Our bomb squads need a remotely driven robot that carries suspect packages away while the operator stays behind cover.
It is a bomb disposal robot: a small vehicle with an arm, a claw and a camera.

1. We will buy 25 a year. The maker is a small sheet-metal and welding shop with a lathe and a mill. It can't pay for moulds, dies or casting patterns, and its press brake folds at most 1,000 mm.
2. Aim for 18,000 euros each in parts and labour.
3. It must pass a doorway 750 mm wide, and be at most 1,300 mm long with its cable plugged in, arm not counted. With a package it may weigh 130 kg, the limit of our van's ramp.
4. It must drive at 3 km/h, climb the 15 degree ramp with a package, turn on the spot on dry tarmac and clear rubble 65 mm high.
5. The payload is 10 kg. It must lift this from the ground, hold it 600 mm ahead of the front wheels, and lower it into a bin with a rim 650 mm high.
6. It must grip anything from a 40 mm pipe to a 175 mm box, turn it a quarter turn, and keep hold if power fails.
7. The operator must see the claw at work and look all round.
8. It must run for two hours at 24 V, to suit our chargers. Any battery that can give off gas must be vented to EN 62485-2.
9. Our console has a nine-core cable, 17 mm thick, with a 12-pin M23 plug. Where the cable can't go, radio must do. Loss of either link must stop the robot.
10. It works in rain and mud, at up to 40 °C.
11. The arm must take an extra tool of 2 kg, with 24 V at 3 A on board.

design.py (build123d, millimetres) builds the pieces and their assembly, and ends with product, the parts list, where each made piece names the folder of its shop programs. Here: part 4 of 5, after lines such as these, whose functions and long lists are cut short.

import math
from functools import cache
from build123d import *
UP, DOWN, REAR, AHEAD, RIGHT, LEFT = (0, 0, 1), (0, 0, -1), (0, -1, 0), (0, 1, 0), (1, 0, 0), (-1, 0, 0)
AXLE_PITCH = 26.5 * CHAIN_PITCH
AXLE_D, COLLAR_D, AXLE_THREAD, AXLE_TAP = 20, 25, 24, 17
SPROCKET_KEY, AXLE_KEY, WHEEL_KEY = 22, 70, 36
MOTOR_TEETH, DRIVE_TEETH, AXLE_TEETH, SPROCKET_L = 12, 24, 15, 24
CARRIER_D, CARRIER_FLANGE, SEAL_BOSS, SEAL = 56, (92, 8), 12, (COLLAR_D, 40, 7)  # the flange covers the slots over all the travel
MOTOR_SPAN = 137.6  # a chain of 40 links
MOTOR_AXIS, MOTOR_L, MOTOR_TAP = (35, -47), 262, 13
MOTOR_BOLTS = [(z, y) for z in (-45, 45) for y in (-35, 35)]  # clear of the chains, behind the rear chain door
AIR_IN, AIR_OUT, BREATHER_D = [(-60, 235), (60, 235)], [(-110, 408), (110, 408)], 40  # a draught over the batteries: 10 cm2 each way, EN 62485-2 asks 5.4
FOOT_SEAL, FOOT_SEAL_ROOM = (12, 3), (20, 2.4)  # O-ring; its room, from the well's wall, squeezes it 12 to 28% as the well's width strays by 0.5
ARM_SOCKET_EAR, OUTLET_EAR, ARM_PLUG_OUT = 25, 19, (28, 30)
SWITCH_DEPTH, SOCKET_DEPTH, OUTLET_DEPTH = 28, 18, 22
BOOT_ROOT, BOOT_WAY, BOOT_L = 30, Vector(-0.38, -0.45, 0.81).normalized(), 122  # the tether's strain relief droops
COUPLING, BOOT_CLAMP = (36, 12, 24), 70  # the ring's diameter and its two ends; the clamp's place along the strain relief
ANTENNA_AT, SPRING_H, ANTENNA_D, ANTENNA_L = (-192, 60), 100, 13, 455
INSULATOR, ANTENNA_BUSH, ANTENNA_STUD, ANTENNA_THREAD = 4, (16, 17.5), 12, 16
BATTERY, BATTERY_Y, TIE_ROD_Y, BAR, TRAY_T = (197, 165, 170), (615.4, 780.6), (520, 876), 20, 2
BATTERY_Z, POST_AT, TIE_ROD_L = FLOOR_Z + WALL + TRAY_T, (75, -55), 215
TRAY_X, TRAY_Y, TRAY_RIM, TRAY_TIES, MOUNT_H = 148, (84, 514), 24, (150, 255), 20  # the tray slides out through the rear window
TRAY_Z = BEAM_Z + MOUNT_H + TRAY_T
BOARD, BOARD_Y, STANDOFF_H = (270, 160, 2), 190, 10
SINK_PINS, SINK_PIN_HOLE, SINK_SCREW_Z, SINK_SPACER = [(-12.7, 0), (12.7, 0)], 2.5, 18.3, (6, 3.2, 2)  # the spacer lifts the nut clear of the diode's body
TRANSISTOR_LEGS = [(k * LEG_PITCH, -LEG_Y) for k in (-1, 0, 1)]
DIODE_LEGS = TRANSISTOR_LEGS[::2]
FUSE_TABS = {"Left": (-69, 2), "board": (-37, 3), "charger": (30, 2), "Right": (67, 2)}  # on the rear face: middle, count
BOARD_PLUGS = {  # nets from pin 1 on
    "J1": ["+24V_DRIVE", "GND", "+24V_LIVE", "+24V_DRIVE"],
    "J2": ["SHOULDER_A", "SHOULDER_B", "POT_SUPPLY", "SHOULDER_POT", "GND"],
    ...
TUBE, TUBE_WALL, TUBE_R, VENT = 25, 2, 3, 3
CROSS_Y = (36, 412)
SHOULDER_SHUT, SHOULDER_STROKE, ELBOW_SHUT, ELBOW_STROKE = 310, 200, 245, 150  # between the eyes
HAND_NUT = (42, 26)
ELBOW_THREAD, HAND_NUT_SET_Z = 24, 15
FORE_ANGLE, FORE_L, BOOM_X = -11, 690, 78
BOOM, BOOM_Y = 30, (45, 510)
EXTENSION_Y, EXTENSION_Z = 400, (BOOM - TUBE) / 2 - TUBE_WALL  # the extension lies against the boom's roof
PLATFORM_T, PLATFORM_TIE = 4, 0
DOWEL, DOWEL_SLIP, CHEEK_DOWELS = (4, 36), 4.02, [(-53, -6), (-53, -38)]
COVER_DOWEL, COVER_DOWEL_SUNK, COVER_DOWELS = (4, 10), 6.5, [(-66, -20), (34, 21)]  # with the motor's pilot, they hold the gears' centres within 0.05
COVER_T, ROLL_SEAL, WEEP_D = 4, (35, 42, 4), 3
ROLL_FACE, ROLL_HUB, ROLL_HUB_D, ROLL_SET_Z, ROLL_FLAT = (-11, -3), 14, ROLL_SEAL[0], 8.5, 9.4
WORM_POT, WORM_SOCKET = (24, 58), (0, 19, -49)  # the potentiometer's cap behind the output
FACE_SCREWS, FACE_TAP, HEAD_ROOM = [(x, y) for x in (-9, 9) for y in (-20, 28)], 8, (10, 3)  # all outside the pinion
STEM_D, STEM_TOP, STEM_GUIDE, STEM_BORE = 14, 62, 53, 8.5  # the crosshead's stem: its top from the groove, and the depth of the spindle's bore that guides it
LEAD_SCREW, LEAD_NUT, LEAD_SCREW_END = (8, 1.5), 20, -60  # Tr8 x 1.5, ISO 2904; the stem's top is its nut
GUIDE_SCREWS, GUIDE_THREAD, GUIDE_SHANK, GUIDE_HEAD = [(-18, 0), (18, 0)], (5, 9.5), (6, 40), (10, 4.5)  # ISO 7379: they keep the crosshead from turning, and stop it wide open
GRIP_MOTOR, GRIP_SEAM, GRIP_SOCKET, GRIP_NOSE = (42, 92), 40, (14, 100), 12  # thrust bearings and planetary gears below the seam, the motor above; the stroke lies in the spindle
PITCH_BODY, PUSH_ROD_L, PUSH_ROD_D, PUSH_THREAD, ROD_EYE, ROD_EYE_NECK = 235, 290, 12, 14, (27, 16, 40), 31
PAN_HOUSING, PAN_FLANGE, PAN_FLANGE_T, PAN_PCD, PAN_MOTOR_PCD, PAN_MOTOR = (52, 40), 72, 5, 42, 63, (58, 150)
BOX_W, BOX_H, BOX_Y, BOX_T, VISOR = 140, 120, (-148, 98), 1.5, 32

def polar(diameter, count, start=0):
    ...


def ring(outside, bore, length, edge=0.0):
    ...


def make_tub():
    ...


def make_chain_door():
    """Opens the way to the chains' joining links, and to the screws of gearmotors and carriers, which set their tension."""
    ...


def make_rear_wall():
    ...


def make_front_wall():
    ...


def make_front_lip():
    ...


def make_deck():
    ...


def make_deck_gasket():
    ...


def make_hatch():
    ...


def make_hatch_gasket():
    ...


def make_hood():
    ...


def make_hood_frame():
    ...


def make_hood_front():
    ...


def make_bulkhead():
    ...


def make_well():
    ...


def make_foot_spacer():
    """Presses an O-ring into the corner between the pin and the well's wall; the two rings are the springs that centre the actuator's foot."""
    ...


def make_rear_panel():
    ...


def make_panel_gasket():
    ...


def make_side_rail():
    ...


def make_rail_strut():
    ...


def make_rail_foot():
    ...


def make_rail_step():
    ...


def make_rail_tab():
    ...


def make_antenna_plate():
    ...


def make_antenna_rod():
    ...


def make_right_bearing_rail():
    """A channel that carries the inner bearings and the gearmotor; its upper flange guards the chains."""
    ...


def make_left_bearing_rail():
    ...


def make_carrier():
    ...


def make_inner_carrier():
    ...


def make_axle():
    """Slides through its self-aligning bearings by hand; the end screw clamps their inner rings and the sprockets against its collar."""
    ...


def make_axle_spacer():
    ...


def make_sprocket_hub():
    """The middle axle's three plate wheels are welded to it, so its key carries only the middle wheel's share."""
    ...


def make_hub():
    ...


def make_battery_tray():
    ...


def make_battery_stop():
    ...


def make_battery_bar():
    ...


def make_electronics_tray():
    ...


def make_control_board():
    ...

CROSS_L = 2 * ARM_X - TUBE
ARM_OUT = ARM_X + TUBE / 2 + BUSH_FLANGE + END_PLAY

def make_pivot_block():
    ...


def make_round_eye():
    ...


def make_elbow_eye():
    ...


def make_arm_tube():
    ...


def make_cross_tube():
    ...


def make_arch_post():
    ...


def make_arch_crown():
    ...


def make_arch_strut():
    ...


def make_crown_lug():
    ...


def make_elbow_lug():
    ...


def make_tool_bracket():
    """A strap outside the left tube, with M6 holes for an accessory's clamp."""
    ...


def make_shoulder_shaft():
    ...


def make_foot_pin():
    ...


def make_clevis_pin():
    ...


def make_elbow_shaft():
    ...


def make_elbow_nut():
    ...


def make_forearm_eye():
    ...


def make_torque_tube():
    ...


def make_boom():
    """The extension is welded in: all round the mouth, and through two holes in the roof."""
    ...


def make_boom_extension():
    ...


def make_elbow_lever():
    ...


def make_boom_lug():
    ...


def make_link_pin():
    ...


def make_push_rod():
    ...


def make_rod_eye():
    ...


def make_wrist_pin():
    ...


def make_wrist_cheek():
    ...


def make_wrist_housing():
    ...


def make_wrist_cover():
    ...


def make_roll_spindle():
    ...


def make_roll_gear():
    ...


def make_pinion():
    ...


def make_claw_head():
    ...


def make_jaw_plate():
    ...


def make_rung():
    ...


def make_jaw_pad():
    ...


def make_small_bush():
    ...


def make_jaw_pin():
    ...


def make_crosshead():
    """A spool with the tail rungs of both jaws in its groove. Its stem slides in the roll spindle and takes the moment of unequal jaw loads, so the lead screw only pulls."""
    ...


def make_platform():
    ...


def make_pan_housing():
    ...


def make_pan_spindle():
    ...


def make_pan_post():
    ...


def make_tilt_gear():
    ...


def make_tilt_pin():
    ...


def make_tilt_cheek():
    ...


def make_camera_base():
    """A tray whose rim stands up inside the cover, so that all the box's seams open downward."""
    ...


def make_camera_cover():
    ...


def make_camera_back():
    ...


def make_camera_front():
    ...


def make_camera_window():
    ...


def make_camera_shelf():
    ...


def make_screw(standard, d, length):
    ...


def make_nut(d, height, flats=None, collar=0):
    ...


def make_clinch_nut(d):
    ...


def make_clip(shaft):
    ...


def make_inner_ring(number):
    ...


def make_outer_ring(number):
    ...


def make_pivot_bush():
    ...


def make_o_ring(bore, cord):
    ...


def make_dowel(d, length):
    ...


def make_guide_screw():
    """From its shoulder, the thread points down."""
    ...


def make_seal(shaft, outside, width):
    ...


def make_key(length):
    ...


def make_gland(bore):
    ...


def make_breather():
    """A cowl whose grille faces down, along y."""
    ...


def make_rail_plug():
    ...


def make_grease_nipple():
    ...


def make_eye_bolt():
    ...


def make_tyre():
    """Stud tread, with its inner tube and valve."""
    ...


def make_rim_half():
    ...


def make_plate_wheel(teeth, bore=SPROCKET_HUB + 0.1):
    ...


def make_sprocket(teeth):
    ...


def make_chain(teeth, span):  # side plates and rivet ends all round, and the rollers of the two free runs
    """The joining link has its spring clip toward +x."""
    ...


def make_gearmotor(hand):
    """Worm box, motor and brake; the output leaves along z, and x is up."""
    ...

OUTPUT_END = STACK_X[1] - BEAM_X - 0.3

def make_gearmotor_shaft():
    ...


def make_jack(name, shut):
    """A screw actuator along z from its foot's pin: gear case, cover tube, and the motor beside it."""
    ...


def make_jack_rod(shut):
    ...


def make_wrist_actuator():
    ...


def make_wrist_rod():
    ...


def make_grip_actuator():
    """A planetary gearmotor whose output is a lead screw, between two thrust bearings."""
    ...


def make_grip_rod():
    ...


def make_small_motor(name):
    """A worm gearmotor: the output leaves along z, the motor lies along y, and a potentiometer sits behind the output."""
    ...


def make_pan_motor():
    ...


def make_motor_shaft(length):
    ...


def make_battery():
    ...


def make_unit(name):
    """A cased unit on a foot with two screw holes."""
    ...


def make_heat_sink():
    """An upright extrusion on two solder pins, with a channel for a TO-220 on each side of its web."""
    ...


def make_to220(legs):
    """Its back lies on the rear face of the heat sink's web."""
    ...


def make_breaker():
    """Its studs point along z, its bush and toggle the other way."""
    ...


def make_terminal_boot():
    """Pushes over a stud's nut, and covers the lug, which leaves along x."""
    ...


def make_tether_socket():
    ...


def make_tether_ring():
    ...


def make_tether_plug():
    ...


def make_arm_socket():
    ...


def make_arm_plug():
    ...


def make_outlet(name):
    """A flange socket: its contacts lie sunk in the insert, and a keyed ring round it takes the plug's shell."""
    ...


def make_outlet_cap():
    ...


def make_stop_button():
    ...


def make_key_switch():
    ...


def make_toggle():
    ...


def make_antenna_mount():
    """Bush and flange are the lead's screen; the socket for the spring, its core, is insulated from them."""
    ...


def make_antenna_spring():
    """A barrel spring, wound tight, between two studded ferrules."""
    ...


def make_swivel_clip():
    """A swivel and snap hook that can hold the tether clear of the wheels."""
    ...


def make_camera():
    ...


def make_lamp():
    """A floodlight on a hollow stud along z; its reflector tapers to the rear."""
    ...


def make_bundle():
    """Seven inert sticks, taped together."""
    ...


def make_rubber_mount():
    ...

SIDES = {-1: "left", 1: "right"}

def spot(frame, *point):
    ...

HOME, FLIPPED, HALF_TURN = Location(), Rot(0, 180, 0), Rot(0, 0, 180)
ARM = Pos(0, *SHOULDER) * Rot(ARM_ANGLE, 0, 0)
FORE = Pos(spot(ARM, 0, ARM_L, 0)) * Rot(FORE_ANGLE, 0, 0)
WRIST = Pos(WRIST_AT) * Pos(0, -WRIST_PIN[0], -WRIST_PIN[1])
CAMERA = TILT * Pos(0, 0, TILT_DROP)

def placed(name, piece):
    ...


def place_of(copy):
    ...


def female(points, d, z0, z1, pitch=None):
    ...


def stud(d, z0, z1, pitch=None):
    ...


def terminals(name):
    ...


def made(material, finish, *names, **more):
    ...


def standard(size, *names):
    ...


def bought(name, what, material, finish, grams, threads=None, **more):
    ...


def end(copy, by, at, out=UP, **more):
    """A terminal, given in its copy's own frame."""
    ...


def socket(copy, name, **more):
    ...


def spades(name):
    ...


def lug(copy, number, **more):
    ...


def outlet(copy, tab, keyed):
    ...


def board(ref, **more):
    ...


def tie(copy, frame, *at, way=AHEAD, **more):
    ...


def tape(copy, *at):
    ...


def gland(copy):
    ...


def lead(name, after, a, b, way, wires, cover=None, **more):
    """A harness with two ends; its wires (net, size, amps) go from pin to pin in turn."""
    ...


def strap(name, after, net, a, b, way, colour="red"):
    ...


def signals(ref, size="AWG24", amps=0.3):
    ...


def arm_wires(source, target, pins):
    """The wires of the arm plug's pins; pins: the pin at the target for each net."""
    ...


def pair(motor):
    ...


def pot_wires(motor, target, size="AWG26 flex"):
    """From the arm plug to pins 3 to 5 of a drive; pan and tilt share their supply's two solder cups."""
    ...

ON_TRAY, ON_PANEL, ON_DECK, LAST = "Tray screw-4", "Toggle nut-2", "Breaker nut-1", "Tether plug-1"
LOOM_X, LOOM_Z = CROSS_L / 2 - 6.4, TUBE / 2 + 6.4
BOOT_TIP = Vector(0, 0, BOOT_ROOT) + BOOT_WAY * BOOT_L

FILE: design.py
# Rails
#   BATTERY+: two 12 V 40 Ah batteries in series; it reaches only the master switch, an 80 A breaker that is reset by hand
#   +24V_LIVE: behind that switch; fused 5 A to the board and 10 A to the charger's socket, which no accessory's plug enters
#   +24V_DRIVE: behind the main contactor; fused 35 A to each drive controller and 15 A to the board's motor drivers
#   +24V: 3 A, behind F9 and the key switch;  +12V: 1 A from U5, for camera and radio;  +5V: 1 A from U6, for the decoder and, behind F10, the potentiometers
# Loads and inputs
#   wheel motors (16 A, 30 A peak) and their brakes (0.6 A): the drive controllers, by the motor cables; speed, way and enable from J8 and J9
#   shoulder (6 A): transistor Q1 and diode D1 on one heat sink, behind relays K6 and K7 that choose the way while no current flows; by the shoulder lead
#   elbow (6 A): Q2 and D2 on another, K8 and K9; wrist and grip (1.5 A), roll (0.8 A), pan and tilt (0.3 A): bridges U8 to U12; lamp (0.9 A): K4; all by arm socket lead and arm loom
#   every driver is pulsed, from a creep to full speed, and limits its current (MOTOR_LIMITS); the console sets the grip's limit, and so its force
#   amplifiers U13 and U14 read the shunts of shoulder and elbow, and give the decoder 0.4 V an amp
#   a potentiometer in each drive but the grip's goes to U7 by the same cables: the decoder ends each range, and keeps claw and camera box off the robot
#   camera and microphone: J4, by the same way; their signals go on to the tether (J6) and the radio (J7)
#   accessory outlet (3 A): K5, from +24V_DRIVE, and shorted while it is off; the charger's plug doesn't enter it
#   stop chain: key switch, stop button (J5), the console's button, K2, K1, contactor coil (J10). K1 holds only while the decoder keeps pulsing it.
#   When the chain opens, +24V_DRIVE is cut, the brakes close, and the screws hold arm and grip
#   cable-or-radio toggle: it alone moves K2, which chooses the way of the console's button and never bridges it
#     cable: the chain runs out and back through the tether, so a cut or pulled tether opens it; the radio has no supply
#     radio: the chain runs through K3, which the radio's stop output holds only while it hears the console with the button released; the tether's data is shut out
HARNESSES = [
    strap("Battery link", LAST, "BATTERY_MID", lug("Battery-1", 1), lug("Battery-2", 0), [258], "blue"),
    strap("Battery plus", ON_DECK, "BATTERY+", lug("Battery-1", 0, after=LAST), lug("Breaker-1", 0), [205, (72, 480, 279), (68, 425, 283)]),
    strap("Battery minus", LAST, "GND", lug("Battery-2", 1), lug("Fuse block-1", 1), [345], "black"),
    strap("Breaker link", ON_DECK, "+24V_LIVE", lug("Breaker-1", 1), lug("Fuse block-1", 0, after=LAST), [135, (43, 425, 281)]),
    strap("Contactor feed", ON_TRAY, "+24V_LIVE", lug("Fuse block-1", 2), lug("Contactor-1", 0), [46]),
    strap("Contactor link", ON_TRAY, "+24V_DRIVE", lug("Contactor-1", 1), lug("Fuse block-1", 3), [46]),
    *[harness for k, (s, hand) in enumerate(zip(SIDES, ("Left", "Right")), 1) for harness in (
        lead(f"{hand} drive feed", ON_TRAY, spades(hand), socket(f"Drive controller-{k}", "feed"), [170 if s < 0 else 135, (35 + FUSE_TABS[hand][0], 415, 285), (100 * s, 392, 325)],
             [("+24V_DRIVE", "AWG10 flex red", 17), ("GND", "AWG10 flex black", 17)]),
        lead(f"{hand} motor cable", ON_TRAY, socket(f"Drive controller-{k}", "motor"), socket(f"{hand} gearmotor-1", "motor", row=AHEAD), [130, (78 * s, 306, 322)],
             [("MOTOR_A", "AWG10 flex red", 16), ("MOTOR_B", "AWG10 flex black", 16), ("BRAKE_A", "AWG18 flex white", 0.6), ("BRAKE_B", "AWG18 flex blue", 0.6)]),
        lead(f"{hand} drive signals", ON_TRAY, board(f"J{7 + k}"), socket(f"Drive controller-{k}", "signals"), [45], signals(f"J{7 + k}", amps=0.01)))],
    lead("Board supply", ON_TRAY, spades("board"), board("J1"), [370, (0, 400, 270), (30, 335, 325), (70, 230, 335)],
         [("+24V_DRIVE", "2.5 mm2 flex red", 14), ("GND", "2.5 mm2 flex black", 15), ("+24V_LIVE", "1.5 mm2 flex orange", 2)], "ties"),
    lead("Coil lead", ON_TRAY, board("J10"), socket("Contactor-1", "coil"), [95, "tape", 120], signals("J10", "AWG22", 0.2), "twisted",
         holds={"tape": tape("Electronics tray-1", -68, 345, TRAY_Z + 1.7)}),
    lead("Radio lead", ON_TRAY, board("J7"), socket("Receiver-1", "signals"), [65], signals("J7")),
    lead("Shoulder lead", "Deck screw-10", board("J2", fitted_in_place=True), socket("Shoulder actuator-1", "motor"),
         [380, (100, 200, 380), (100, 360, 400), "gland", 150, (0, 340, 378)], signals("J2", "AWG18 flex", 6)[:2] + signals("J2", "AWG22 flex", 0.01)[2:], "sleeve",
         holds={"gland": gland("Well gland-1")}),
    lead("Aerial lead", "Plate screw-2", socket("Receiver-1", "aerial", after="Deck screw-10"), end("Antenna mount-1", "SMA", (0, 0, -ANTENNA_BUSH[1]), DOWN, exit=AHEAD, fitted_in_place=True),
         [300, (-70, 230, 340), "gland", 135, (-160, 122, 485), (-188, 95, 452)], [],
         holds={"gland": gland("Hood gland-1")}, cables=[{"kind": "RG174 coax", "d": 2.8, "from": "a", "to": "b", "amps": 0.1}]),
    lead("Tether socket lead", ON_PANEL, board("J6", after="@panel"), end("Tether socket-1", "solder", (0, 0, -SOCKET_DEPTH), DOWN, pitch=2, row=RIGHT), [155], signals("J6"), "braid"),
    {"name": "Arm socket lead", "after": ON_PANEL,
     "ends": {"motors": board("J3", after="@panel"), "camera": board("J4", after="@panel"), "pots": board("J12", after="@panel"),
              "socket": end("Arm socket-1", "solder", (0, 0, -SOCKET_DEPTH), DOWN,
                            pins={str(k): spot(place_of("Arm socket-1"), *p, -SOCKET_DEPTH) for k, p in enumerate([*polar(20, 17), *polar(13, 11), *polar(5.5, 4)], 1)})},
     "holds": {"fork": {"at": (55, 85, 335), "along": (-0.3, 0.8, -0.5)}},
     "runs": [["socket", 75, "fork"], ["fork", 80, "motors"], ["fork", 115, "pots"], {"via": ["fork", 120, "camera"], "cover": "twisted"}],
     "wires": arm_wires("motors", "socket", {net: k for k, net in enumerate(BOARD_PLUGS["J3"], 1)})
     + [[net, f"camera.{k}", f"socket.{14 + k}", size, amps] for k, (net, size, amps) in enumerate(signals("J4"), 1)]
     + [[net, f"pots.{k}", f"socket.{19 + k}", size, amps] for k, (net, size, amps) in enumerate(signals("J12", "AWG26", 0.01), 1)]},
    {"name": "Switch loom", "after": ON_PANEL,
     "ends": {"board": board("J5", after="@panel"),
              **{name: end(copy, "solder", (0, 0, -depth), DOWN, pitch=6, row=RIGHT) for name, copy, depth in (
                  ("key", "Key switch-1", SWITCH_DEPTH), ("stop", "Stop button-1", SWITCH_DEPTH), ("lamp", "Toggle-1", SOCKET_DEPTH), ("radio", "Toggle-2", SOCKET_DEPTH))}},
     "holds": {"fork": {"at": (-60, 75, 315), "along": (-0.6, 0.7, -0.4)}},
     "runs": [{"via": ["fork", 90, "board"], "cover": "ties"}, ["key", 75, "fork"], ["stop", 115, "fork"], ["lamp", 100, "fork"], ["radio", 120, "fork"]],
     "wires": [[net, f"board.{k + 1}", f"{('key', 'stop', 'lamp', 'radio')[k // 2]}.{k % 2 + 1}", size, amps] for k, (net, size, amps) in enumerate(signals("J5", "AWG22", 1.7))]},
    lead("Charger lead", ON_TRAY, spades("charger"), outlet("Charger socket-1", 6.3, "three poles in the large shell; wide tabs"),
         [270, (62, 400, 266), (65, 350, 300), (110, 345, 296), (140, 308, 286), "t2", 107, "t1", 190, (115, 90, 290)],
         [("+24V_LIVE", "1.5 mm2 flex red", 8), ("GND", "1.5 mm2 flex black", 8)],
         holds={f"t{k}": tie("Electronics tray-1", HOME, TRAY_X - TRAY_T - 3.2, y, TRAY_Z + TRAY_RIM - 3) for k, y in enumerate(TRAY_TIES, 1)}),
    lead("Accessory lead", ON_PANEL, board("J13", after="@panel"), outlet("Outlet-1", 4.8, "two poles in the small shell; narrow tabs"), [150], signals("J13", "AWG18 flex", 3)),
    {"name": "Arm loom", "after": "Pin clip-10",
     "ends": {"plug": end("Arm socket-1", "M23 32", (0, -ARM_PLUG_OUT[0], ARM_PLUG_OUT[1]), REAR, drawn="Arm plug-1", amps=7.5),
              "elbow": socket("Elbow actuator-1", "motor", exit=DOWN), "pitch": socket("Wrist actuator-1", "motor"), "pan": socket("Pan motor-1", "motor"),
              "grip": socket("Grip actuator-1", "motor", exit=REAR), "roll": socket("Roll motor-1", "motor"),
              "jacket": {"by": "strip", "at": spot(FORE, PLATFORM_TIE - 20, -BOOM / 2 - 2.5, -BOOM / 2 - 2.5), "along": LEFT, "body": "forearm"},
              "camera": socket("Camera-1", "signals", fitted_in_place=True), "tilt": end("Tilt motor-1", "solder", WORM_SOCKET, AHEAD, pitch=2.5, row=RIGHT),
              "lamp": end("Lamp-1", "spade 2.8", (0, 0, -10), DOWN, pitch=5, row=AHEAD, fitted_in_place=True)},
     "holds": {"a0": tie("Arm tube-2", ARM, CROSS_L / 2 - 1, CROSS_Y[0] + 18, LOOM_Z), "a1": tie("Arm tube-2", ARM, LOOM_X, 170, 0), "a2": tie("Arm tube-2", ARM, LOOM_X, 290, 0),
               "a3": tie("Arm tube-2", ARM, CROSS_L / 2, CROSS_Y[1] + 18, -LOOM_Z), "a4": tie("Arm tube-2", ARM, LOOM_X + 1, 555, 0),
               "b1": tie("Boom-1", FORE, BOOM_X + BOOM / 2 + 3.4, 150, 0), "b2": tie("Boom-1", FORE, BOOM_X, 290, BOOM / 2 + 2.8),
               "b3": tie("Boom-1", FORE, BOOM_X, 435, BOOM / 2 + 2.8), "b4": tie("Boom extension-1", FORE, BOOM_X, 570, EXTENSION_Z + TUBE / 2 + 2.8),
               "c1": tie("Torque tube-1", FORE, PLATFORM_TIE, -BOOM / 2 - 2.5, -BOOM / 2 - 2.5, way=LEFT), "g1": gland("Box gland-1"), "g2": gland("Video gland-1"),
               "floor": tape("Camera base-1", 45, -45, BOX_T + 1.7)},
     "runs": [{"via": ["plug", 384, (120, -30, 282), (158, -34, 318), (108, -16, 440), "a0", 119, spot(ARM, LOOM_X - 5, 110, 9), "a1", 121, "a2", 143, "a3", 128, "a4", 215, "c1"], "cover": "spiral"},
              {"via": ["a2", 200, spot(ARM, 42, 400, 32), "elbow"], "cover": "sleeve"},
              {"via": ["a3", 474, (125, 600, 780), "b1", 146, spot(FORE, BOOM_X + 17, 220, 17), "b2", 146, "b3", 136, "b4"], "cover": "grey sleeve"},
              {"via": ["b4", 250, spot(WRIST, -25, -95, 190), "grip"], "cover": "sleeve"}, {"via": ["b4", 195, spot(WRIST, -45, -110, 70), "roll"], "cover": "sleeve"},
              {"via": ["b1", 145, "pitch"], "cover": "sleeve"},
              {"via": ["c1", 70, "pan"], "cover": "sleeve"},
              {"via": ["c1", 495, spot(FORE, -38, -18, -60), spot(FORE, -45, -35, -125), spot(FORE, -52, -65, -20), "g1"], "cover": "sleeve"}, ["g1", 135, "tilt"],
              ["g1", 125, "floor", 190, spot(CAMERA, 35, 25, 45), "lamp"],
              ["c1", 20, "jacket"],
              {"via": ["jacket", 450, spot(FORE, -55, -30, -60), spot(FORE, -20, -45, -105), spot(FORE, 15, -62, -30), "g2", 120, "camera"], "cover": "grey sleeve"}],
     "wires": [wire for target, pins in (("elbow", pair("ELBOW")), ("pitch", pair("WRIST")), ("grip", pair("GRIP")), ("roll", pair("ROLL")), ("pan", pair("PAN")),
                                         ("tilt", pair("TILT")), ("lamp", {"LAMP": 1, "GND": 2})) for wire in arm_wires("plug", target, pins)]
     + pot_wires("ELBOW", "elbow", "AWG22 flex") + pot_wires("WRIST", "pitch") + pot_wires("ROLL", "roll") + pot_wires("PAN", "pan") + pot_wires("TILT", "tilt")
     + [[net, f"jacket.{k}", f"camera.{k}", size, amps] for k, (net, size, amps) in enumerate(signals("J4", "AWG26 flex"), 1)],  # the pairs stay twisted in the sleeve
     "cables": [{"kind": "5x0.14 screened robot cable, twisted pairs, grey", "d": 4.8, "from": "plug", "to": "jacket",
                 "cores": [[net, str(14 + k), str(k), size.split()[1], amps] for k, (net, size, amps) in enumerate(signals("J4"), 1)]}]},
    lead("Tether", "Tether plug-1", end("Tether socket-1", "M23 12", tuple(BOOT_TIP), tuple(BOOT_WAY), drawn="Tether plug-1"),
         {"by": "open", "at": (-363, -350, 318), "out": (0.76, 0.65, -0.1)}, [337, (-245, -250, 300)], [],
         cables=[{"kind": "9x0.5 screened cable, twisted pairs, black", "d": 17, "from": "a", "to": "b",
                  "cores": [[net, str(k), str(k), size.split()[1], amps] for k, (net, size, amps) in enumerate(signals("J6"), 1)]}]),
]

if __name__ == "__main__":
    assembly = Compound(children=[
        *placed("Tub", make_tub()),  # Tub
        *placed("Rear wall", make_rear_wall()),  # Rear wall
        *placed("Front wall", make_front_wall()),  # Front wall
        *placed("Front lip", make_front_lip()),  # Front lip
        *placed("Deck", make_deck()),  # Deck
        *placed("Hatch", make_hatch()),  # Hatch
        *placed("Chain door", make_chain_door()),  # Chain door
        *placed("Hood", make_hood()),  # Hood
        *placed("Hood frame", make_hood_frame()),  # Hood frame
        *placed("Hood front", make_hood_front()),  # Hood front
        *placed("Bulkhead", make_bulkhead()),  # Bulkhead
        *placed("Well", make_well()),  # Well
        *placed("Rail step", make_rail_step()),  # Rail step
        *placed("Rear panel", make_rear_panel()),  # Rear panel
        *placed("Left bearing rail", make_left_bearing_rail()),  # Left bearing rail
        *placed("Right bearing rail", make_right_bearing_rail()),  # Right bearing rail
        *placed("Battery tray", make_battery_tray()),  # Battery tray
        *placed("Electronics tray", make_electronics_tray()),  # Electronics tray
        *placed("Camera shelf", make_camera_shelf()),  # Camera shelf
        *placed("Camera base", make_camera_base()),  # Camera base
        *placed("Camera cover", make_camera_cover()),  # Camera cover
        *placed("Camera back", make_camera_back()),  # Camera back
        *placed("Camera front", make_camera_front()),  # Camera front
        *placed("Tilt cheek", make_tilt_cheek()),  # Tilt cheek
        *placed("Wrist cover", make_wrist_cover()),  # Wrist cover
        *placed("Wrist cheek", make_wrist_cheek()),  # Wrist cheek
        *placed("Battery bar", make_battery_bar()),  # Battery bar
        *placed("Side rail", make_side_rail()),  # Side rail
        *placed("Rail strut", make_rail_strut()),  # Rail strut
        *placed("Rail foot", make_rail_foot()),  # Rail foot
        *placed("Rail tab", make_rail_tab()),  # Rail tab
        *placed("Carrier", make_carrier()),  # Carrier
        *placed("Inner carrier", make_inner_carrier()),  # Inner carrier
        *placed("Hub", make_hub()),  # Hub
        *placed("Axle spacer", make_axle_spacer()),  # Axle spacer
        *placed("Antenna rod", make_antenna_rod()),  # Antenna rod
        *placed("Pan housing", make_pan_housing()),  # Pan housing
        *placed("Elbow nut", make_elbow_nut()),  # Elbow nut
        *placed("Pivot block", make_pivot_block()),  # Pivot block
        *placed("Wrist housing", make_wrist_housing()),  # Wrist housing
        *placed("Pan post", make_pan_post()),  # Pan post
        *placed("Round eye", make_round_eye()),  # Round eye
        *placed("Elbow eye", make_elbow_eye()),  # Elbow eye
        *placed("Arm tube", make_arm_tube()),  # Arm tube
        *placed("Cross tube", make_cross_tube()),  # Cross tube
        *placed("Arch post", make_arch_post()),  # Arch post
        *placed("Arch crown", make_arch_crown()),  # Arch crown
        *placed("Arch strut", make_arch_strut()),  # Arch strut
        *placed("Crown lug", make_crown_lug()),  # Crown lug
        *placed("Elbow lug", make_elbow_lug()),  # Elbow lug
        *placed("Tool bracket", make_tool_bracket()),  # Tool bracket
        *placed("Forearm eye", make_forearm_eye()),  # Forearm eye
        *placed("Torque tube", make_torque_tube()),  # Torque tube
        *placed("Boom", make_boom()),  # Boom
        *placed("Boom extension", make_boom_extension()),  # Boom extension
        *placed("Elbow lever", make_elbow_lever()),  # Elbow lever
        *placed("Boom lug", make_boom_lug()),  # Boom lug
        *placed("Platform", make_platform()),  # Platform
        *placed("Antenna plate", make_antenna_plate()),  # Antenna plate
        *placed("Claw head", make_claw_head()),  # Claw head
        *placed("Axle", make_axle()),  # Axle
        *placed("Sprocket hub", make_sprocket_hub()),  # Sprocket hub
        *placed("Roll spindle", make_roll_spindle()),  # Roll spindle
        *placed("Pan spindle", make_pan_spindle()),  # Pan spindle
        *placed("Roll gear", make_roll_gear()),  # Roll gear
        *placed("Tilt gear", make_tilt_gear()),  # Tilt gear
        *placed("Pinion", make_pinion()),  # Pinion
        *placed("Foot pin", make_foot_pin()),  # Foot pin
        *placed("Shoulder shaft", make_shoulder_shaft()),  # Shoulder shaft
        *placed("Clevis pin", make_clevis_pin()),  # Clevis pin
        *placed("Wrist pin", make_wrist_pin()),  # Wrist pin
        *placed("Link pin", make_link_pin()),  # Link pin
        *placed("Jaw pin", make_jaw_pin()),  # Jaw pin
        *placed("Tilt pin", make_tilt_pin()),  # Tilt pin
        *placed("Rung", make_rung()),  # Rung
        *placed("Crosshead", make_crosshead()),  # Crosshead
        *placed("Elbow shaft", make_elbow_shaft()),  # Elbow shaft
        *placed("Push rod", make_push_rod()),  # Push rod
        *placed("Jaw plate", make_jaw_plate()),  # Jaw plate
        *placed("Small bush", make_small_bush()),  # Small bush
        *placed("Rod eye", make_rod_eye()),  # Rod eye
        *placed("Foot spacer", make_foot_spacer()),  # Foot spacer
        *placed("Battery stop", make_battery_stop()),  # Battery stop
        *placed("Deck gasket", make_deck_gasket()),  # Deck gasket
        *placed("Hatch gasket", make_hatch_gasket()),  # Hatch gasket
        *placed("Panel gasket", make_panel_gasket()),  # Panel gasket
        *placed("Jaw pad", make_jaw_pad()),  # Jaw pad
        *placed("Camera window", make_camera_window()),  # Camera window
        *placed("Control board", make_control_board()),  # Control board
        *placed("Tyre", make_tyre()),  # Tyre
        *placed("Rim half", make_rim_half()),  # Rim half
        *placed("Axle seal", make_seal(*SEAL)),  # Axle seal
        *placed("Roll seal", make_seal(*ROLL_SEAL)),  # Roll seal
        *placed("Foot seal", make_o_ring(*FOOT_SEAL)),  # Foot seal
        *placed("Axle sprocket", make_sprocket(AXLE_TEETH)),  # Axle sprocket
        *placed("Middle sprocket", make_plate_wheel(AXLE_TEETH)),  # Middle sprocket
        *placed("Drive sprocket", make_plate_wheel(DRIVE_TEETH)),  # Drive sprocket
        *placed("Motor sprocket", make_sprocket(MOTOR_TEETH)),  # Motor sprocket
        *placed("Axle chain", make_chain((AXLE_TEETH, AXLE_TEETH), AXLE_PITCH)),  # Axle chain
        *placed("Motor chain", make_chain((MOTOR_TEETH, DRIVE_TEETH), MOTOR_SPAN)),  # Motor chain
        *placed("Sprocket key", make_key(SPROCKET_KEY)),  # Sprocket key
        *placed("Axle key", make_key(AXLE_KEY)),  # Axle key
        *placed("Wheel key", make_key(WHEEL_KEY)),  # Wheel key
        *placed("End washer", ring(24, 8.4, 2)),  # End washer
        *placed("Left gearmotor", make_gearmotor(-1)),  # Left gearmotor
        *placed("Left output", make_gearmotor_shaft()),  # Left output
        *placed("Right gearmotor", make_gearmotor(1)),  # Right gearmotor
        *placed("Right output", make_gearmotor_shaft()),  # Right output
        *placed("Shoulder actuator", make_jack("Shoulder actuator", SHOULDER_SHUT)),  # Shoulder actuator
        *placed("Shoulder rod", make_jack_rod(SHOULDER_SHUT)),  # Shoulder rod
        *placed("Elbow actuator", make_jack("Elbow actuator", ELBOW_SHUT)),  # Elbow actuator
        *placed("Elbow rod", make_jack_rod(ELBOW_SHUT)),  # Elbow rod
        *placed("Wrist actuator", make_wrist_actuator()),  # Wrist actuator
        *placed("Wrist rod", make_wrist_rod()),  # Wrist rod
        *placed("Grip actuator", make_grip_actuator()),  # Grip actuator
        *placed("Grip rod", make_grip_rod()),  # Grip rod
        *placed("Roll motor", make_small_motor("Roll motor")),  # Roll motor
        *placed("Roll output", make_motor_shaft(24)),  # Roll output
        *placed("Tilt motor", make_small_motor("Tilt motor")),  # Tilt motor
        *placed("Tilt output", make_motor_shaft(24)),  # Tilt output
        *placed("Pan motor", make_pan_motor()),  # Pan motor
        *placed("Pan output", make_motor_shaft(18)),  # Pan output
        *placed("Battery", make_battery()),  # Battery
        *placed("Drive controller", make_unit("Drive controller")),  # Drive controller
        *placed("Fuse block", make_unit("Fuse block")),  # Fuse block
        *placed("Receiver", make_unit("Receiver")),  # Receiver
        *placed("Heat sink", make_heat_sink()),  # Heat sink
        *placed("Sink spacer", ring(*SINK_SPACER)),  # Sink spacer
        *placed("Chopper transistor", make_to220(TRANSISTOR_LEGS)),  # Chopper transistor
        *placed("Freewheel diode", make_to220(DIODE_LEGS)),  # Freewheel diode
        *placed("Breaker", make_breaker()),  # Breaker
        *placed("Breaker nut", make_nut(12, 3, 16)),  # Breaker nut
        *placed("Terminal boot", make_terminal_boot()),  # Terminal boot
        *placed("Contactor", make_unit("Contactor")),  # Contactor
        *placed("Rubber mount", make_rubber_mount()),  # Rubber mount
        *placed("Tether socket", make_tether_socket()),  # Tether socket
        *placed("Tether plug", make_tether_plug()),  # Tether plug
        *placed("Tether ring", make_tether_ring()),  # Tether ring
        *placed("Arm socket", make_arm_socket()),  # Arm socket
        *placed("Arm plug", make_arm_plug()),  # Arm plug
        *placed("Charger socket", make_outlet("Charger socket")),  # Charger socket
        *placed("Charger cap", make_outlet_cap()),  # Charger cap
        *placed("Outlet", make_outlet("Outlet")),  # Outlet
        *placed("Outlet cap", make_outlet_cap()),  # Outlet cap
        *placed("Stop button", make_stop_button()),  # Stop button
        *placed("Key switch", make_key_switch()),  # Key switch
        *placed("Switch nut", make_nut(16, 3, 19)),  # Switch nut
        *placed("Toggle", make_toggle()),  # Toggle
        *placed("Toggle nut", make_nut(6, 1.6, 8)),  # Toggle nut
        *placed("Antenna mount", make_antenna_mount()),  # Antenna mount
        *placed("Antenna spring", make_antenna_spring()),  # Antenna spring
        *placed("Swivel clip", make_swivel_clip()),  # Swivel clip
        *placed("Rail plug", make_rail_plug()),  # Rail plug
        *placed("Eye bolt", make_eye_bolt()),  # Eye bolt
        *placed("Well gland", make_gland(6)),  # Well gland
        *placed("Hood gland", make_gland(3)),  # Hood gland
        *placed("Box gland", make_gland(5)),  # Box gland
        *placed("Video gland", make_gland(3.5)),  # Video gland
        *placed("Breather", make_breather()),  # Breather
        *placed("Breather nut", make_nut(BREATHER_D, 5, 46)),  # Breather nut
        *placed("Gland nut", make_nut(12, 4, 17)),  # Gland nut
        *placed("Camera", make_camera()),  # Camera
        *placed("Camera screw", make_screw("ISO7380", 6.35, 9.5)),  # Camera screw
        *placed("Lamp", make_lamp()),  # Lamp
        *placed("Tie rod", make_screw("ROD", 6, TIE_ROD_L)),  # Tie rod
        *placed("Bundle", make_bundle()),  # Bundle
        *placed("Axle bearing", make_outer_ring(2204)),  # Axle bearing
        *placed("Axle bearing ring", make_inner_ring(2204)),  # Axle bearing ring
        *placed("Roll bearing", make_outer_ring(6004)),  # Roll bearing
        *placed("Roll bearing ring", make_inner_ring(6004)),  # Roll bearing ring
        *placed("Pan bearing", make_outer_ring(6002)),  # Pan bearing
        *placed("Pan bearing ring", make_inner_ring(6002)),  # Pan bearing ring
        *placed("Pivot bush", make_pivot_bush()),  # Pivot bush
        *placed("Grease nipple", make_grease_nipple()),  # Grease nipple
        *placed("Socket screw", make_screw("ISO7380", 3, 6)),  # Socket screw
        *placed("Blanking screw", make_screw("ISO7380", 3, 6)),  # Blanking screw
        *placed("Board screw", make_screw("ISO7380", 3, 6)),  # Board screw
        *placed("Sink screw", make_screw("ISO7380", 3, 12)),  # Sink screw
        *placed("Unit screw", make_screw("ISO7380", 4, 8)),  # Unit screw
        *placed("Box screw", make_screw("ISO7380", 4, 8)),  # Box screw
        *placed("Side screw", make_screw("ISO7380", 4, 8)),  # Side screw
        *placed("Head screw", make_screw("ISO7380", 4, 10)),  # Head screw
        *placed("Face screw", make_screw("ISO7380", 4, 10)),  # Face screw
        *placed("Door screw", make_screw("ISO7380", 4, 10)),  # Door screw
        *placed("Cover screw", make_screw("ISO7380", 4, 12)),  # Cover screw
        *placed("Rung screw", make_screw("ISO7380", 4, 12)),  # Rung screw
        *placed("Pan screw", make_screw("ISO7380", 4, 12)),  # Pan screw
        *placed("Cheek screw", make_screw("ISO7380", 4, 12)),  # Cheek screw
        *placed("Gear screw", make_screw("ISO7380", 4, 12)),  # Gear screw
        *placed("Tray screw", make_screw("ISO7380", 5, 8)),  # Tray screw
        *placed("Keeper screw", make_screw("ISO7380", 5, 8)),  # Keeper screw
        *placed("Deck screw", make_screw("ISO7380", 5, 12)),  # Deck screw
        *placed("Hatch screw", make_screw("ISO7380", 5, 12)),  # Hatch screw
        *placed("Panel screw", make_screw("ISO7380", 5, 12)),  # Panel screw
        *placed("Tab screw", make_screw("ISO7380", 5, 12)),  # Tab screw
        *placed("Carrier screw", make_screw("DIN6921", 6, 12)),  # Carrier screw
        *placed("Nose screw", make_screw("ISO7380", 5, 16)),  # Nose screw
        *placed("Foot screw", make_screw("ISO10642", 5, 16)),  # Foot screw
        *placed("Floor screw", make_screw("ISO7380", 6, 12)),  # Floor screw
        *placed("Platform screw", make_screw("ISO7380", 6, 12)),  # Platform screw
        *placed("Block screw", make_screw("ISO7380", 6, 40)),  # Block screw
        *placed("Plate screw", make_screw("ISO7380", 6, 45)),  # Plate screw
        *placed("Cheek bolt", make_screw("ISO7380", 6, 45)),  # Cheek bolt
        *placed("Motor screw", make_screw("ISO4762", 6, 16)),  # Motor screw
        *placed("Wheel bolt", make_screw("ISO4017", 8, 16)),  # Wheel bolt
        *placed("Rim bolt", make_screw("ISO7380", 8, 16)),  # Rim bolt
        *placed("Rim nut", make_nut(8, 6.8, collar=2.4)),  # Rim nut
        *placed("End screw", make_screw("ISO4017", 8, 16)),  # End screw
        *placed("Guide screw", make_guide_screw()),  # Guide screw
        *placed("Spindle set screw", make_screw("ISO4026", 4, 5)),  # Spindle set screw
        *placed("Pinion set screw", make_screw("ISO4026", 5, 6)),  # Pinion set screw
        *placed("Hub set screw", make_screw("ISO4026", 6, 8)),  # Hub set screw
        *placed("Nut set screw", make_screw("ISO4026", 6, 12)),  # Nut set screw
        *placed("Cheek nut", make_nut(6, 5.2, collar=1.8)),  # Cheek nut
        *placed("Cheek dowel", make_dowel(*DOWEL)),  # Cheek dowel
        *placed("Cover dowel", make_dowel(*COVER_DOWEL)),  # Cover dowel
        *placed("Tie rod nut", make_nut(6, 5.2, collar=1.8)),  # Tie rod nut
        *placed("Wheel nut", make_nut(16, 14.8, collar=4.8)),  # Wheel nut
        *placed("Terminal nut", make_nut(6, 5.2)),  # Terminal nut
        *placed("Sink nut", make_nut(3, 2.4)),  # Sink nut
        *placed("Antenna nut", make_nut(16, 5, 22)),  # Antenna nut
        *placed("Lamp nut", make_nut(10, 5)),  # Lamp nut
        *placed("Deck washer", ring(12, 6.4, 1.6)),  # Deck washer
        *placed("Hatch washer", ring(12, 6.4, 1.6)),  # Hatch washer
        *placed("Panel washer", ring(12, 6.4, 1.6)),  # Panel washer
        *placed("Motor washer", ring(12, 6.4, 1.6)),  # Motor washer
        *placed("Wheel washer", ring(30, 17, 3)),  # Wheel washer
        *placed("Unit nut", make_clinch_nut(4)),  # Unit nut
        *placed("Shelf nut", make_clinch_nut(4)),  # Shelf nut
        *placed("Box nut", make_clinch_nut(4)),  # Box nut
        *placed("Side nut", make_clinch_nut(4)),  # Side nut
        *placed("Door nut", make_clinch_nut(4)),  # Door nut
        *placed("Deck nut", make_clinch_nut(5)),  # Deck nut
        *placed("Hatch nut", make_clinch_nut(5)),  # Hatch nut
        *placed("Nose nut", make_clinch_nut(5)),  # Nose nut
        *placed("Panel nut", make_clinch_nut(5)),  # Panel nut
        *placed("Foot nut", make_clinch_nut(5)),  # Foot nut
        *placed("Tab nut", make_clinch_nut(5)),  # Tab nut
        *placed("Mount nut", make_clinch_nut(5)),  # Mount nut
        *placed("Floor nut", make_clinch_nut(6)),  # Floor nut
        *placed("Hood nut", make_clinch_nut(6)),  # Hood nut
        *placed("Tie rod anchor", make_clinch_nut(6)),  # Tie rod anchor

        *placed("Standoff", ring(4.2, 3, STANDOFF_H)),  # Standoff
        *placed("Pin clip", make_clip(8)),  # Pin clip
        *placed("Clevis clip", make_clip(12)),  # Clevis clip
        *placed("Shaft clip", make_clip(16)),  # Shaft clip
        *placed("Spindle clip", make_clip(16)),  # Spindle clip
    ])

    SHEET_ALLOY, BAR_ALLOY, STEEL, STAINLESS = "aluminium 5052-H32", "aluminium 6061-T6", "structural steel S355", "stainless steel 303"
    HULL_PAINT, BLACK, CENTRED = "#2b2e38 paint", "#17171d paint", [(0, 0)]
    GEARMOTOR = "worm gear motor 24 V 300 W 25:1 with spring-applied brake, "
    JACK = "linear actuator 24 V 6 A 3.5 kN 15 mm/s, self-locking Tr16x4 screw, settable end switches, 10k potentiometer, stroke "
    PITCH_ACTUATOR = "inline linear actuator 24 V 1.5 A 800 N 15 mm/s, self-locking, settable end switches, 10k potentiometer, stroke 100"
    GRIP_ACTUATOR = "spindle drive 24 V 1.5 A: planetary gear motor 24:1 1.1 Nm with thrust bearings and a self-locking Tr8x1.5 screw, 1.5 kN, 6 mm/s without load"
    ROLL_GEARMOTOR, TILT_GEARMOTOR, PAN_GEARMOTOR = [f"{motor}, with a 3-turn 10k potentiometer on its output" for motor in (
        "worm gear motor 24 V 0.8 A 500:1 5 Nm", "worm gear motor 24 V 0.3 A 1000:1 2.8 Nm", "gear motor 24 V 0.3 A 1500:1 3 Nm")]
    AXLE_BEARING, TETHER_PLUG = "self-aligning ball bearing 2204-2RS, 20 x 47 x 18", "angled plug M23, 12 pins, with strain relief"
    CHARGER_SOCKET = "three-pole flange socket 24 V 13 A, shell 21 with three keys, tabs 6.3, with cap"
    TOOL_SOCKET = "two-pole flange socket 24 V 16 A, shell 15 with one key, tabs 4.8, with cap"
    product = {
        "name": "Six-wheeled bomb disposal robot",
        "yearly": 25,
        "pieces": {
            **made(SHEET_ALLOY, HULL_PAINT, "Tub", "Rear wall", "Front wall", "Front lip", "Deck", "Hatch", "Chain door", "Hood", "Hood frame", "Hood front", "Bulkhead", "Well", "Rail step"),
            **made(SHEET_ALLOY, "aluminium", "Rear panel", "Left bearing rail", "Right bearing rail", "Battery tray", "Electronics tray", "Camera shelf"),
            **made(SHEET_ALLOY, BLACK, "Camera base", "Camera cover", "Camera back", "Camera front", "Tilt cheek", "Wrist cover", "Wrist cheek"),
            **made("aluminium 6063-T6", "aluminium", "Battery bar"),
            **made("aluminium 6063-T6", "#c4c5c8 paint", "Side rail", "Rail strut"),
            **made(SHEET_ALLOY, "#c4c5c8 paint", "Rail foot", "Rail tab"),
            **made(BAR_ALLOY, "aluminium", "Carrier", "Inner carrier", "Hub", "Axle spacer", "Antenna rod", "Pan housing"),
            **made(BAR_ALLOY, "aluminium", "Elbow nut", threads=female(CENTRED, 12, 0, HAND_NUT[1])),
            **made(BAR_ALLOY, BLACK, "Pivot block", "Wrist housing", "Pan post"),
            **made(STEEL, BLACK, "Round eye", "Elbow eye", "Arm tube", "Cross tube", "Arch post", "Arch crown", "Arch strut", "Crown lug", "Elbow lug", "Tool bracket",
                   "Forearm eye", "Torque tube", "Boom", "Boom extension", "Elbow lever", "Boom lug", "Platform", "Antenna plate", "Claw head"),
            **made("steel C45", "zinc steel", "Axle", "Roll spindle", "Pan spindle", "Roll gear", "Tilt gear", "Pinion"),
            **made("alloy steel 42CrMo4", "zinc steel", "Foot pin"),
            **made(STEEL, "blackened steel", "Sprocket hub"),
            **made(STAINLESS, "blackened steel", "Shoulder shaft"),
            **made(STAINLESS, "stainless steel", "Clevis pin", "Wrist pin", "Link pin", "Jaw pin", "Tilt pin", "Rung"),
            **made(STAINLESS, "stainless steel", "Elbow shaft", threads=stud(12, ARM_OUT, ARM_OUT + ELBOW_THREAD)),
            **made(STAINLESS, "stainless steel", "Push rod", threads=stud(8, -PUSH_THREAD, 0) + stud(8, PUSH_ROD_L, PUSH_ROD_L + PUSH_THREAD)),
            **made("stainless steel 304", "stainless steel", "Jaw plate"),
            **made("phosphor bronze", "bronze", "Small bush"),
            **made("phosphor bronze", "bronze", "Crosshead", threads=female(CENTRED, LEAD_SCREW[0], STEM_TOP - LEAD_NUT, STEM_TOP, LEAD_SCREW[1])),
            **made("phosphor bronze", "bronze", "Rod eye", threads=female(CENTRED, 8, -ROD_EYE_NECK, PUSH_THREAD + 2 - ROD_EYE_NECK)),
            **made("acetal (POM)", "black plastic", "Foot spacer", "Battery stop"),
            **made("foam", "black rubber", "Deck gasket", "Hatch gasket", "Panel gasket"),  # closed-cell EPDM
            **made("rubber CR", "black rubber", "Jaw pad"),
            **made("PC", "clear", "Camera window"),
            **made("FR4", "green", "Control board"),
            **bought("Tyre", "stud tyre 4.10/3.50-6 with inner tube", "rubber NR", "black rubber", 1250),
            **bought("Rim half", "pressed half of a 6 inch split rim, 4 rim bolts and 4 wheel bolts", "steel DC01", "#55585c paint", 480),
            **bought("Axle seal", "shaft lip seal 25 x 40 x 7", "rubber NBR", "black rubber", 9),
            **bought("Roll seal", "shaft lip seal 35 x 42 x 4", "rubber NBR", "black rubber", 4),
            **bought("Axle sprocket", "sprocket 08B, 15 teeth, bore 20 with keyway", "steel C45", "blackened steel", 190),
            **bought("Middle sprocket", "weld-on plate wheel 08B, 15 teeth, bore 34", STEEL, "blackened steel", 105),
            **bought("Drive sprocket", "weld-on plate wheel 08B, 24 teeth, bore 34", STEEL, "blackened steel", 350),
            **bought("Motor sprocket", "sprocket 08B, 12 teeth, bore 20 with keyway", "steel C45", "blackened steel", 135),
            **bought("Axle chain", "roller chain 08B, 68 links", "steel C45", "blackened steel", 590),
            **bought("Motor chain", "roller chain 08B, 40 links", "steel C45", "blackened steel", 345),
            **bought("Sprocket key", "parallel key DIN 6885 A 6 x 6 x 22", "steel C45", "steel", 6),
            **bought("Axle key", "parallel key DIN 6885 A 6 x 6 x 70", "steel C45", "steel", 19),
            **bought("Wheel key", "parallel key DIN 6885 A 6 x 6 x 36", "steel C45", "steel", 10),
            **bought("End washer", "large washer ISO 7093, 8.4 x 24 x 2", "mild steel S235", "zinc steel", 6),
            **bought("Left gearmotor", GEARMOTOR + "left hand", "aluminium A380", "grey paint", 5200, female(MOTOR_BOLTS, 6, 0, -MOTOR_TAP)),
            **bought("Left output", GEARMOTOR + "left hand", "steel C45", "steel", 300, female(CENTRED, 8, OUTPUT_END, OUTPUT_END - AXLE_TAP)),
            **bought("Right gearmotor", GEARMOTOR + "right hand", "aluminium A380", "grey paint", 5200, female(MOTOR_BOLTS, 6, 0, -MOTOR_TAP)),
            **bought("Right output", GEARMOTOR + "right hand", "steel C45", "steel", 300, female(CENTRED, 8, OUTPUT_END, OUTPUT_END - AXLE_TAP)),
            **bought("Shoulder actuator", f"{JACK}{SHOULDER_STROKE}", "aluminium A380", BLACK, 2100),
            **bought("Shoulder rod", f"{JACK}{SHOULDER_STROKE}", "steel C45", "#6d6462 paint", 450),
            **bought("Elbow actuator", f"{JACK}{ELBOW_STROKE}", "aluminium A380", BLACK, 1950),
            **bought("Elbow rod", f"{JACK}{ELBOW_STROKE}", "steel C45", "#6d6462 paint", 360),
            **bought("Wrist actuator", PITCH_ACTUATOR, "aluminium 6063-T6", BLACK, 520),
            **bought("Wrist rod", PITCH_ACTUATOR, "stainless steel 304", "stainless steel", 110, female(CENTRED, 8, 0, -PUSH_THREAD - 3)),
            **bought("Grip actuator", GRIP_ACTUATOR, "mild steel S235", BLACK, 520, stud(14, 0, -GRIP_NOSE)),
            **bought("Grip rod", GRIP_ACTUATOR, "stainless steel 304", "stainless steel", 32, stud(LEAD_SCREW[0], LEAD_SCREW_END, ROLL_HUB - GRIP_NOSE, LEAD_SCREW[1])),
            **bought("Roll motor", ROLL_GEARMOTOR, "mild steel S235", BLACK, 440, female(FACE_SCREWS, 4, 0, -FACE_TAP)),
            **bought("Roll output", ROLL_GEARMOTOR, "steel C45", "steel", 15),
            **bought("Tilt motor", TILT_GEARMOTOR, "mild steel S235", BLACK, 440, female(FACE_SCREWS, 4, 0, -FACE_TAP)),
            **bought("Tilt output", TILT_GEARMOTOR, "steel C45", "steel", 15),
            **bought("Pan motor", PAN_GEARMOTOR, "mild steel S235", BLACK, 950, female(polar(PAN_MOTOR_PCD, 4, 45), 4, 0, -9)),
            **bought("Pan output", PAN_GEARMOTOR, "steel C45", "steel", 13),
            **bought("Battery", "sealed lead-acid battery 12 V 40 Ah, M6 studs, two handles", "ABS", "dark grey plastic", 13000, terminals("Battery")),
            **bought("Drive controller", "reversing motor controller 24 V 40 A with current limit and brake output", "aluminium 6063-T6", "black paint", 300),
            **bought("Fuse block", "blade fuse block 32 V, 35 A + 35 A + 15 A switched, 5 A + 10 A live, with negative bus", "PA6", "black plastic", 160, terminals("Fuse block")),
            **bought("Receiver", "radio command and video link 12 V 0.3 A, with a fail-safe stop output that sinks 0.1 A", "aluminium 6063-T6", "aluminium", 70),
            **bought("Heat sink", "extruded heat sink for TO-220, 35 x 13 x 38.1, 11 K/W, with solder pins", "aluminium 6063-T6", "black paint", 19),
            **bought("Sink spacer", "spacer sleeve 3.2 x 6 x 2", "brass C360", "chrome", 0.3),
            **bought("Chopper transistor", "MOSFET IRLIZ44N, 55 V 30 A, insulated TO-220F", "copper", "black plastic", 2),
            **bought("Freewheel diode", "Schottky diode MBRF1045, 45 V 10 A, insulated TO-220F", "copper", "black plastic", 2),
            **bought("Breaker", "sealed toggle circuit breaker 32 V 80 A, switch-rated, trip-free, ignition-protected", "bakelite", "black plastic", 110, terminals("Breaker") + stud(12, 0, -10, 1)),
            **bought("Breaker nut", "sealing panel nut M12 x 1", "brass C360", "chrome", 3, female(CENTRED, 12, 0, 3, 1)),
            **bought("Terminal boot", "insulating boot for an M6 stud and its lug", "rubber EPDM", "black rubber", 3),
            **bought("Contactor", "sealed main contactor 80 A, coil 24 V 0.2 A", "PA6", "black plastic", 180, terminals("Contactor")),
            **bought("Rubber mount", "rubber mount 20 x 20, M5 stud and M5 socket", "rubber NR", "black rubber", 16, stud(5, 0, -8) + female(CENTRED, 5, MOUNT_H, MOUNT_H - 8)),
            **bought("Tether socket", "flange socket M23, 12 pins", "zinc", "chrome", 60, stud(27, COUPLING[1], 22, 1)),
            **bought("Tether plug", TETHER_PLUG, "PA6", "black plastic", 160),
            **bought("Tether ring", TETHER_PLUG, "zinc", "chrome", 30, female(CENTRED, 27, *COUPLING[1:], 1)),
            **bought("Arm socket", "round flange socket, 32 solder cups 7.5 A", "PA6", "black plastic", 35, stud(27, 5, 16, 1)),
            **bought("Arm plug", "round angled plug, 32 solder cups 7.5 A", "PA6", "black plastic", 55, female(CENTRED, 27, 6, 16, 1)),
            **bought("Charger socket", CHARGER_SOCKET, "PA6", "black plastic", 22),
            **bought("Charger cap", CHARGER_SOCKET, "PA6", "black plastic", 5),
            **bought("Outlet", TOOL_SOCKET, "PA6", "black plastic", 20),
            **bought("Outlet cap", TOOL_SOCKET, "PA6", "black plastic", 5),
            **bought("Stop button", "push-pull stop button 16 mm, normally closed, 24 V 5 A", "PA6", "#3a2420 plastic", 25, stud(16, 0, -12, 1)),
            **bought("Key switch", "key switch 16 mm, 24 V 5 A", "zinc", "chrome", 35, stud(16, 0, -12, 1)),
            **bought("Switch nut", "panel nut M16 x 1", "brass C360", "chrome", 3, female(CENTRED, 16, 0, 3, 1)),
            **bought("Toggle", "miniature toggle switch 24 V 3 A", "brass C360", "chrome", 5, stud(6, -3, 5, 0.75)),
            **bought("Toggle nut", "panel nut M6 x 0.75", "brass C360", "chrome", 0.4, female(CENTRED, 6, 0, 1.6, 0.75)),
            **bought("Antenna mount", "feed-through antenna mount: earthed bush M16 x 1 with SMA socket, insulated M10 socket", "brass C360", "chrome", 30,
                     stud(ANTENNA_BUSH[0], 0, -ANTENNA_BUSH[1], 1) + female(CENTRED, 10, INSULATOR, INSULATOR - ANTENNA_STUD - 1)),
            **bought("Antenna nut", "serrated earthing nut M16 x 1", "brass C360", "chrome", 9, female(CENTRED, ANTENNA_BUSH[0], 0, 5, 1)),
            **bought("Antenna spring", "antenna base with barrel spring, studs M10 and M8", "stainless steel 304", "stainless steel", 300, stud(10, 0, -ANTENNA_STUD) + stud(8, SPRING_H, SPRING_H + 13)),
            **bought("Swivel clip", "swivel snap hook, stud M6", "stainless steel 304", "stainless steel", 55, stud(6, 0, -12)),
            **bought("Rail plug", "ribbed plug for tube 18 x 2", "LDPE", "black plastic", 2),
            **bought("Eye bolt", "eye bolt M6", "mild steel S235", "blackened steel", 25, stud(6, 0, -10)),
            **bought("Well gland", "cable gland M12 x 1.5", "PA6", "black plastic", 4, stud(12, 0, -8, 1.5)),
            **bought("Hood gland", "cable gland M12 x 1.5 with reducing seal", "PA6", "black plastic", 4, stud(12, 0, -8, 1.5)),
            **bought("Box gland", "cable gland M12 x 1.5, short", "PA6", "black plastic", 4, stud(12, 0, -8, 1.5)),
            **bought("Video gland", "cable gland M12 x 1.5, short, with reducing seal", "PA6", "black plastic", 4, stud(12, 0, -8, 1.5)),
            **bought("Breather", "cowled air vent M40 x 1.5 with insect gauze, 5 cm2 free", "PA6", "black plastic", 22, stud(BREATHER_D, 0, -10, 1.5)),
            **bought("Breather nut", "gland lock nut M40 x 1.5", "PA6", "black plastic", 4, female(CENTRED, BREATHER_D, 0, 5, 1.5)),
            **bought("Gland nut", "gland lock nut M12 x 1.5", "PA6", "black plastic", 1, female(CENTRED, 12, 0, 4, 1.5)),
            **bought("Camera", "video camera 12 V 3 W with C-mount lens and microphone", "aluminium 6063-T6", "black paint", 420, female(CENTRED, 6.35, 0, 8, 1.27)),
            **bought("Camera screw", "button head screw 1/4-20 x 3/8", "stainless steel 304", "stainless steel", 4, stud(6.35, 0, -9.5, 1.27)),
            **bought("Lamp", "floodlight 24 V 20 W on a hollow stud M10", "aluminium A380", "chrome", 130, stud(10, 0, -10)),
            **bought("Tie rod", "threaded rod M6 x 215", "mild steel S235", "zinc steel", 38, stud(6, 0, -TIE_ROD_L)),
            **bought("Bundle", "inert training bundle of seven sticks", "card", "#d9c3a0 paint", 1000, prop=True),
            **bought("Axle bearing", AXLE_BEARING, "bearing steel 100Cr6", "steel", 95),
            **bought("Axle bearing ring", AXLE_BEARING, "bearing steel 100Cr6", "steel", 45),
            **bought("Carrier screw", "serrated hexagon flange screw DIN 6921 M6 x 12", "bolt steel 23MnB4", "zinc steel", 7, stud(6, 0, -12)),
            **bought("Guide screw", "shoulder screw ISO 7379, 6 x 40, M5", "stainless steel 304", "stainless steel", 13, stud(GUIDE_THREAD[0], 0, -GUIDE_THREAD[1])),
            **standard("ORING 12x3", "Foot seal"),
            **standard("ISO2338 4x36", "Cheek dowel"),
            **standard("ISO2338 4x10", "Cover dowel"),
            **standard("BEARING 6004", "Roll bearing", "Roll bearing ring"),
            **standard("BEARING 6002", "Pan bearing", "Pan bearing ring"),
            **bought("Pivot bush", "flanged bronze bush 16 x 18 x 12", "phosphor bronze", "bronze", 7),
            **bought("Grease nipple", "drive-in grease nipple, ribbed shank 5", "free-cutting steel 11SMnPb30", "zinc steel", 3),
            **standard("ISO7380 M3x6", "Socket screw", "Blanking screw", "Board screw"),
            **standard("ISO7380 M3x12", "Sink screw"),
            **standard("ISO7380 M4x8", "Unit screw", "Box screw", "Side screw"),
            **standard("ISO7380 M4x10", "Head screw", "Face screw", "Door screw"),
            **standard("ISO7380 M4x12", "Cover screw", "Rung screw", "Pan screw", "Cheek screw", "Gear screw"),
            **standard("ISO7380 M5x8", "Tray screw", "Keeper screw"),
            **standard("ISO7380 M5x12", "Deck screw", "Hatch screw", "Panel screw", "Tab screw"),
            **standard("ISO7380 M5x16", "Nose screw"),
            **standard("ISO10642 M5x16", "Foot screw"),
            **standard("ISO7380 M6x12", "Floor screw", "Platform screw"),
            **standard("ISO7380 M6x40", "Block screw"),
            **standard("ISO7380 M6x45", "Plate screw", "Cheek bolt"),
            **standard("ISO4762 M6x16", "Motor screw"),
            **standard("ISO7380 M8x16", "Rim bolt"),
            **standard("ISO4017 M8x16", "Wheel bolt", "End screw"),
            **standard("ISO4026 M4x5", "Spindle set screw"),
            **standard("ISO4026 M5x6", "Pinion set screw"),
            **standard("ISO4026 M6x8", "Hub set screw"),
            **standard("ISO4026 M6x12", "Nut set screw"),
            **standard("ISO7040 M6", "Cheek nut", "Tie rod nut"),
            **standard("ISO7040 M8", "Rim nut"),
            **standard("ISO7040 M16", "Wheel nut"),
            **standard("ISO4032 M3", "Sink nut"),
            **standard("ISO4032 M6", "Terminal nut"),
            **standard("ISO4035 M10", "Lamp nut"),
            **standard("ISO7089 M6", "Deck washer", "Hatch washer", "Panel washer", "Motor washer"),
            **standard("ISO7089 M16", "Wheel washer"),
            **standard("CLINCH M4", "Unit nut", "Shelf nut", "Box nut", "Side nut", "Door nut"),
            **standard("CLINCH M5", "Deck nut", "Hatch nut", "Nose nut", "Panel nut", "Foot nut", "Tab nut", "Mount nut"),
            **standard("CLINCH M6", "Floor nut", "Hood nut", "Tie rod anchor"),
            **standard("STANDOFF M3x10", "Standoff"),
            **standard("DIN6799 6", "Pin clip"),
            **standard("DIN6799 9", "Clevis clip"),
            **standard("DIN6799 12", "Shaft clip", "Spindle clip"),
        },
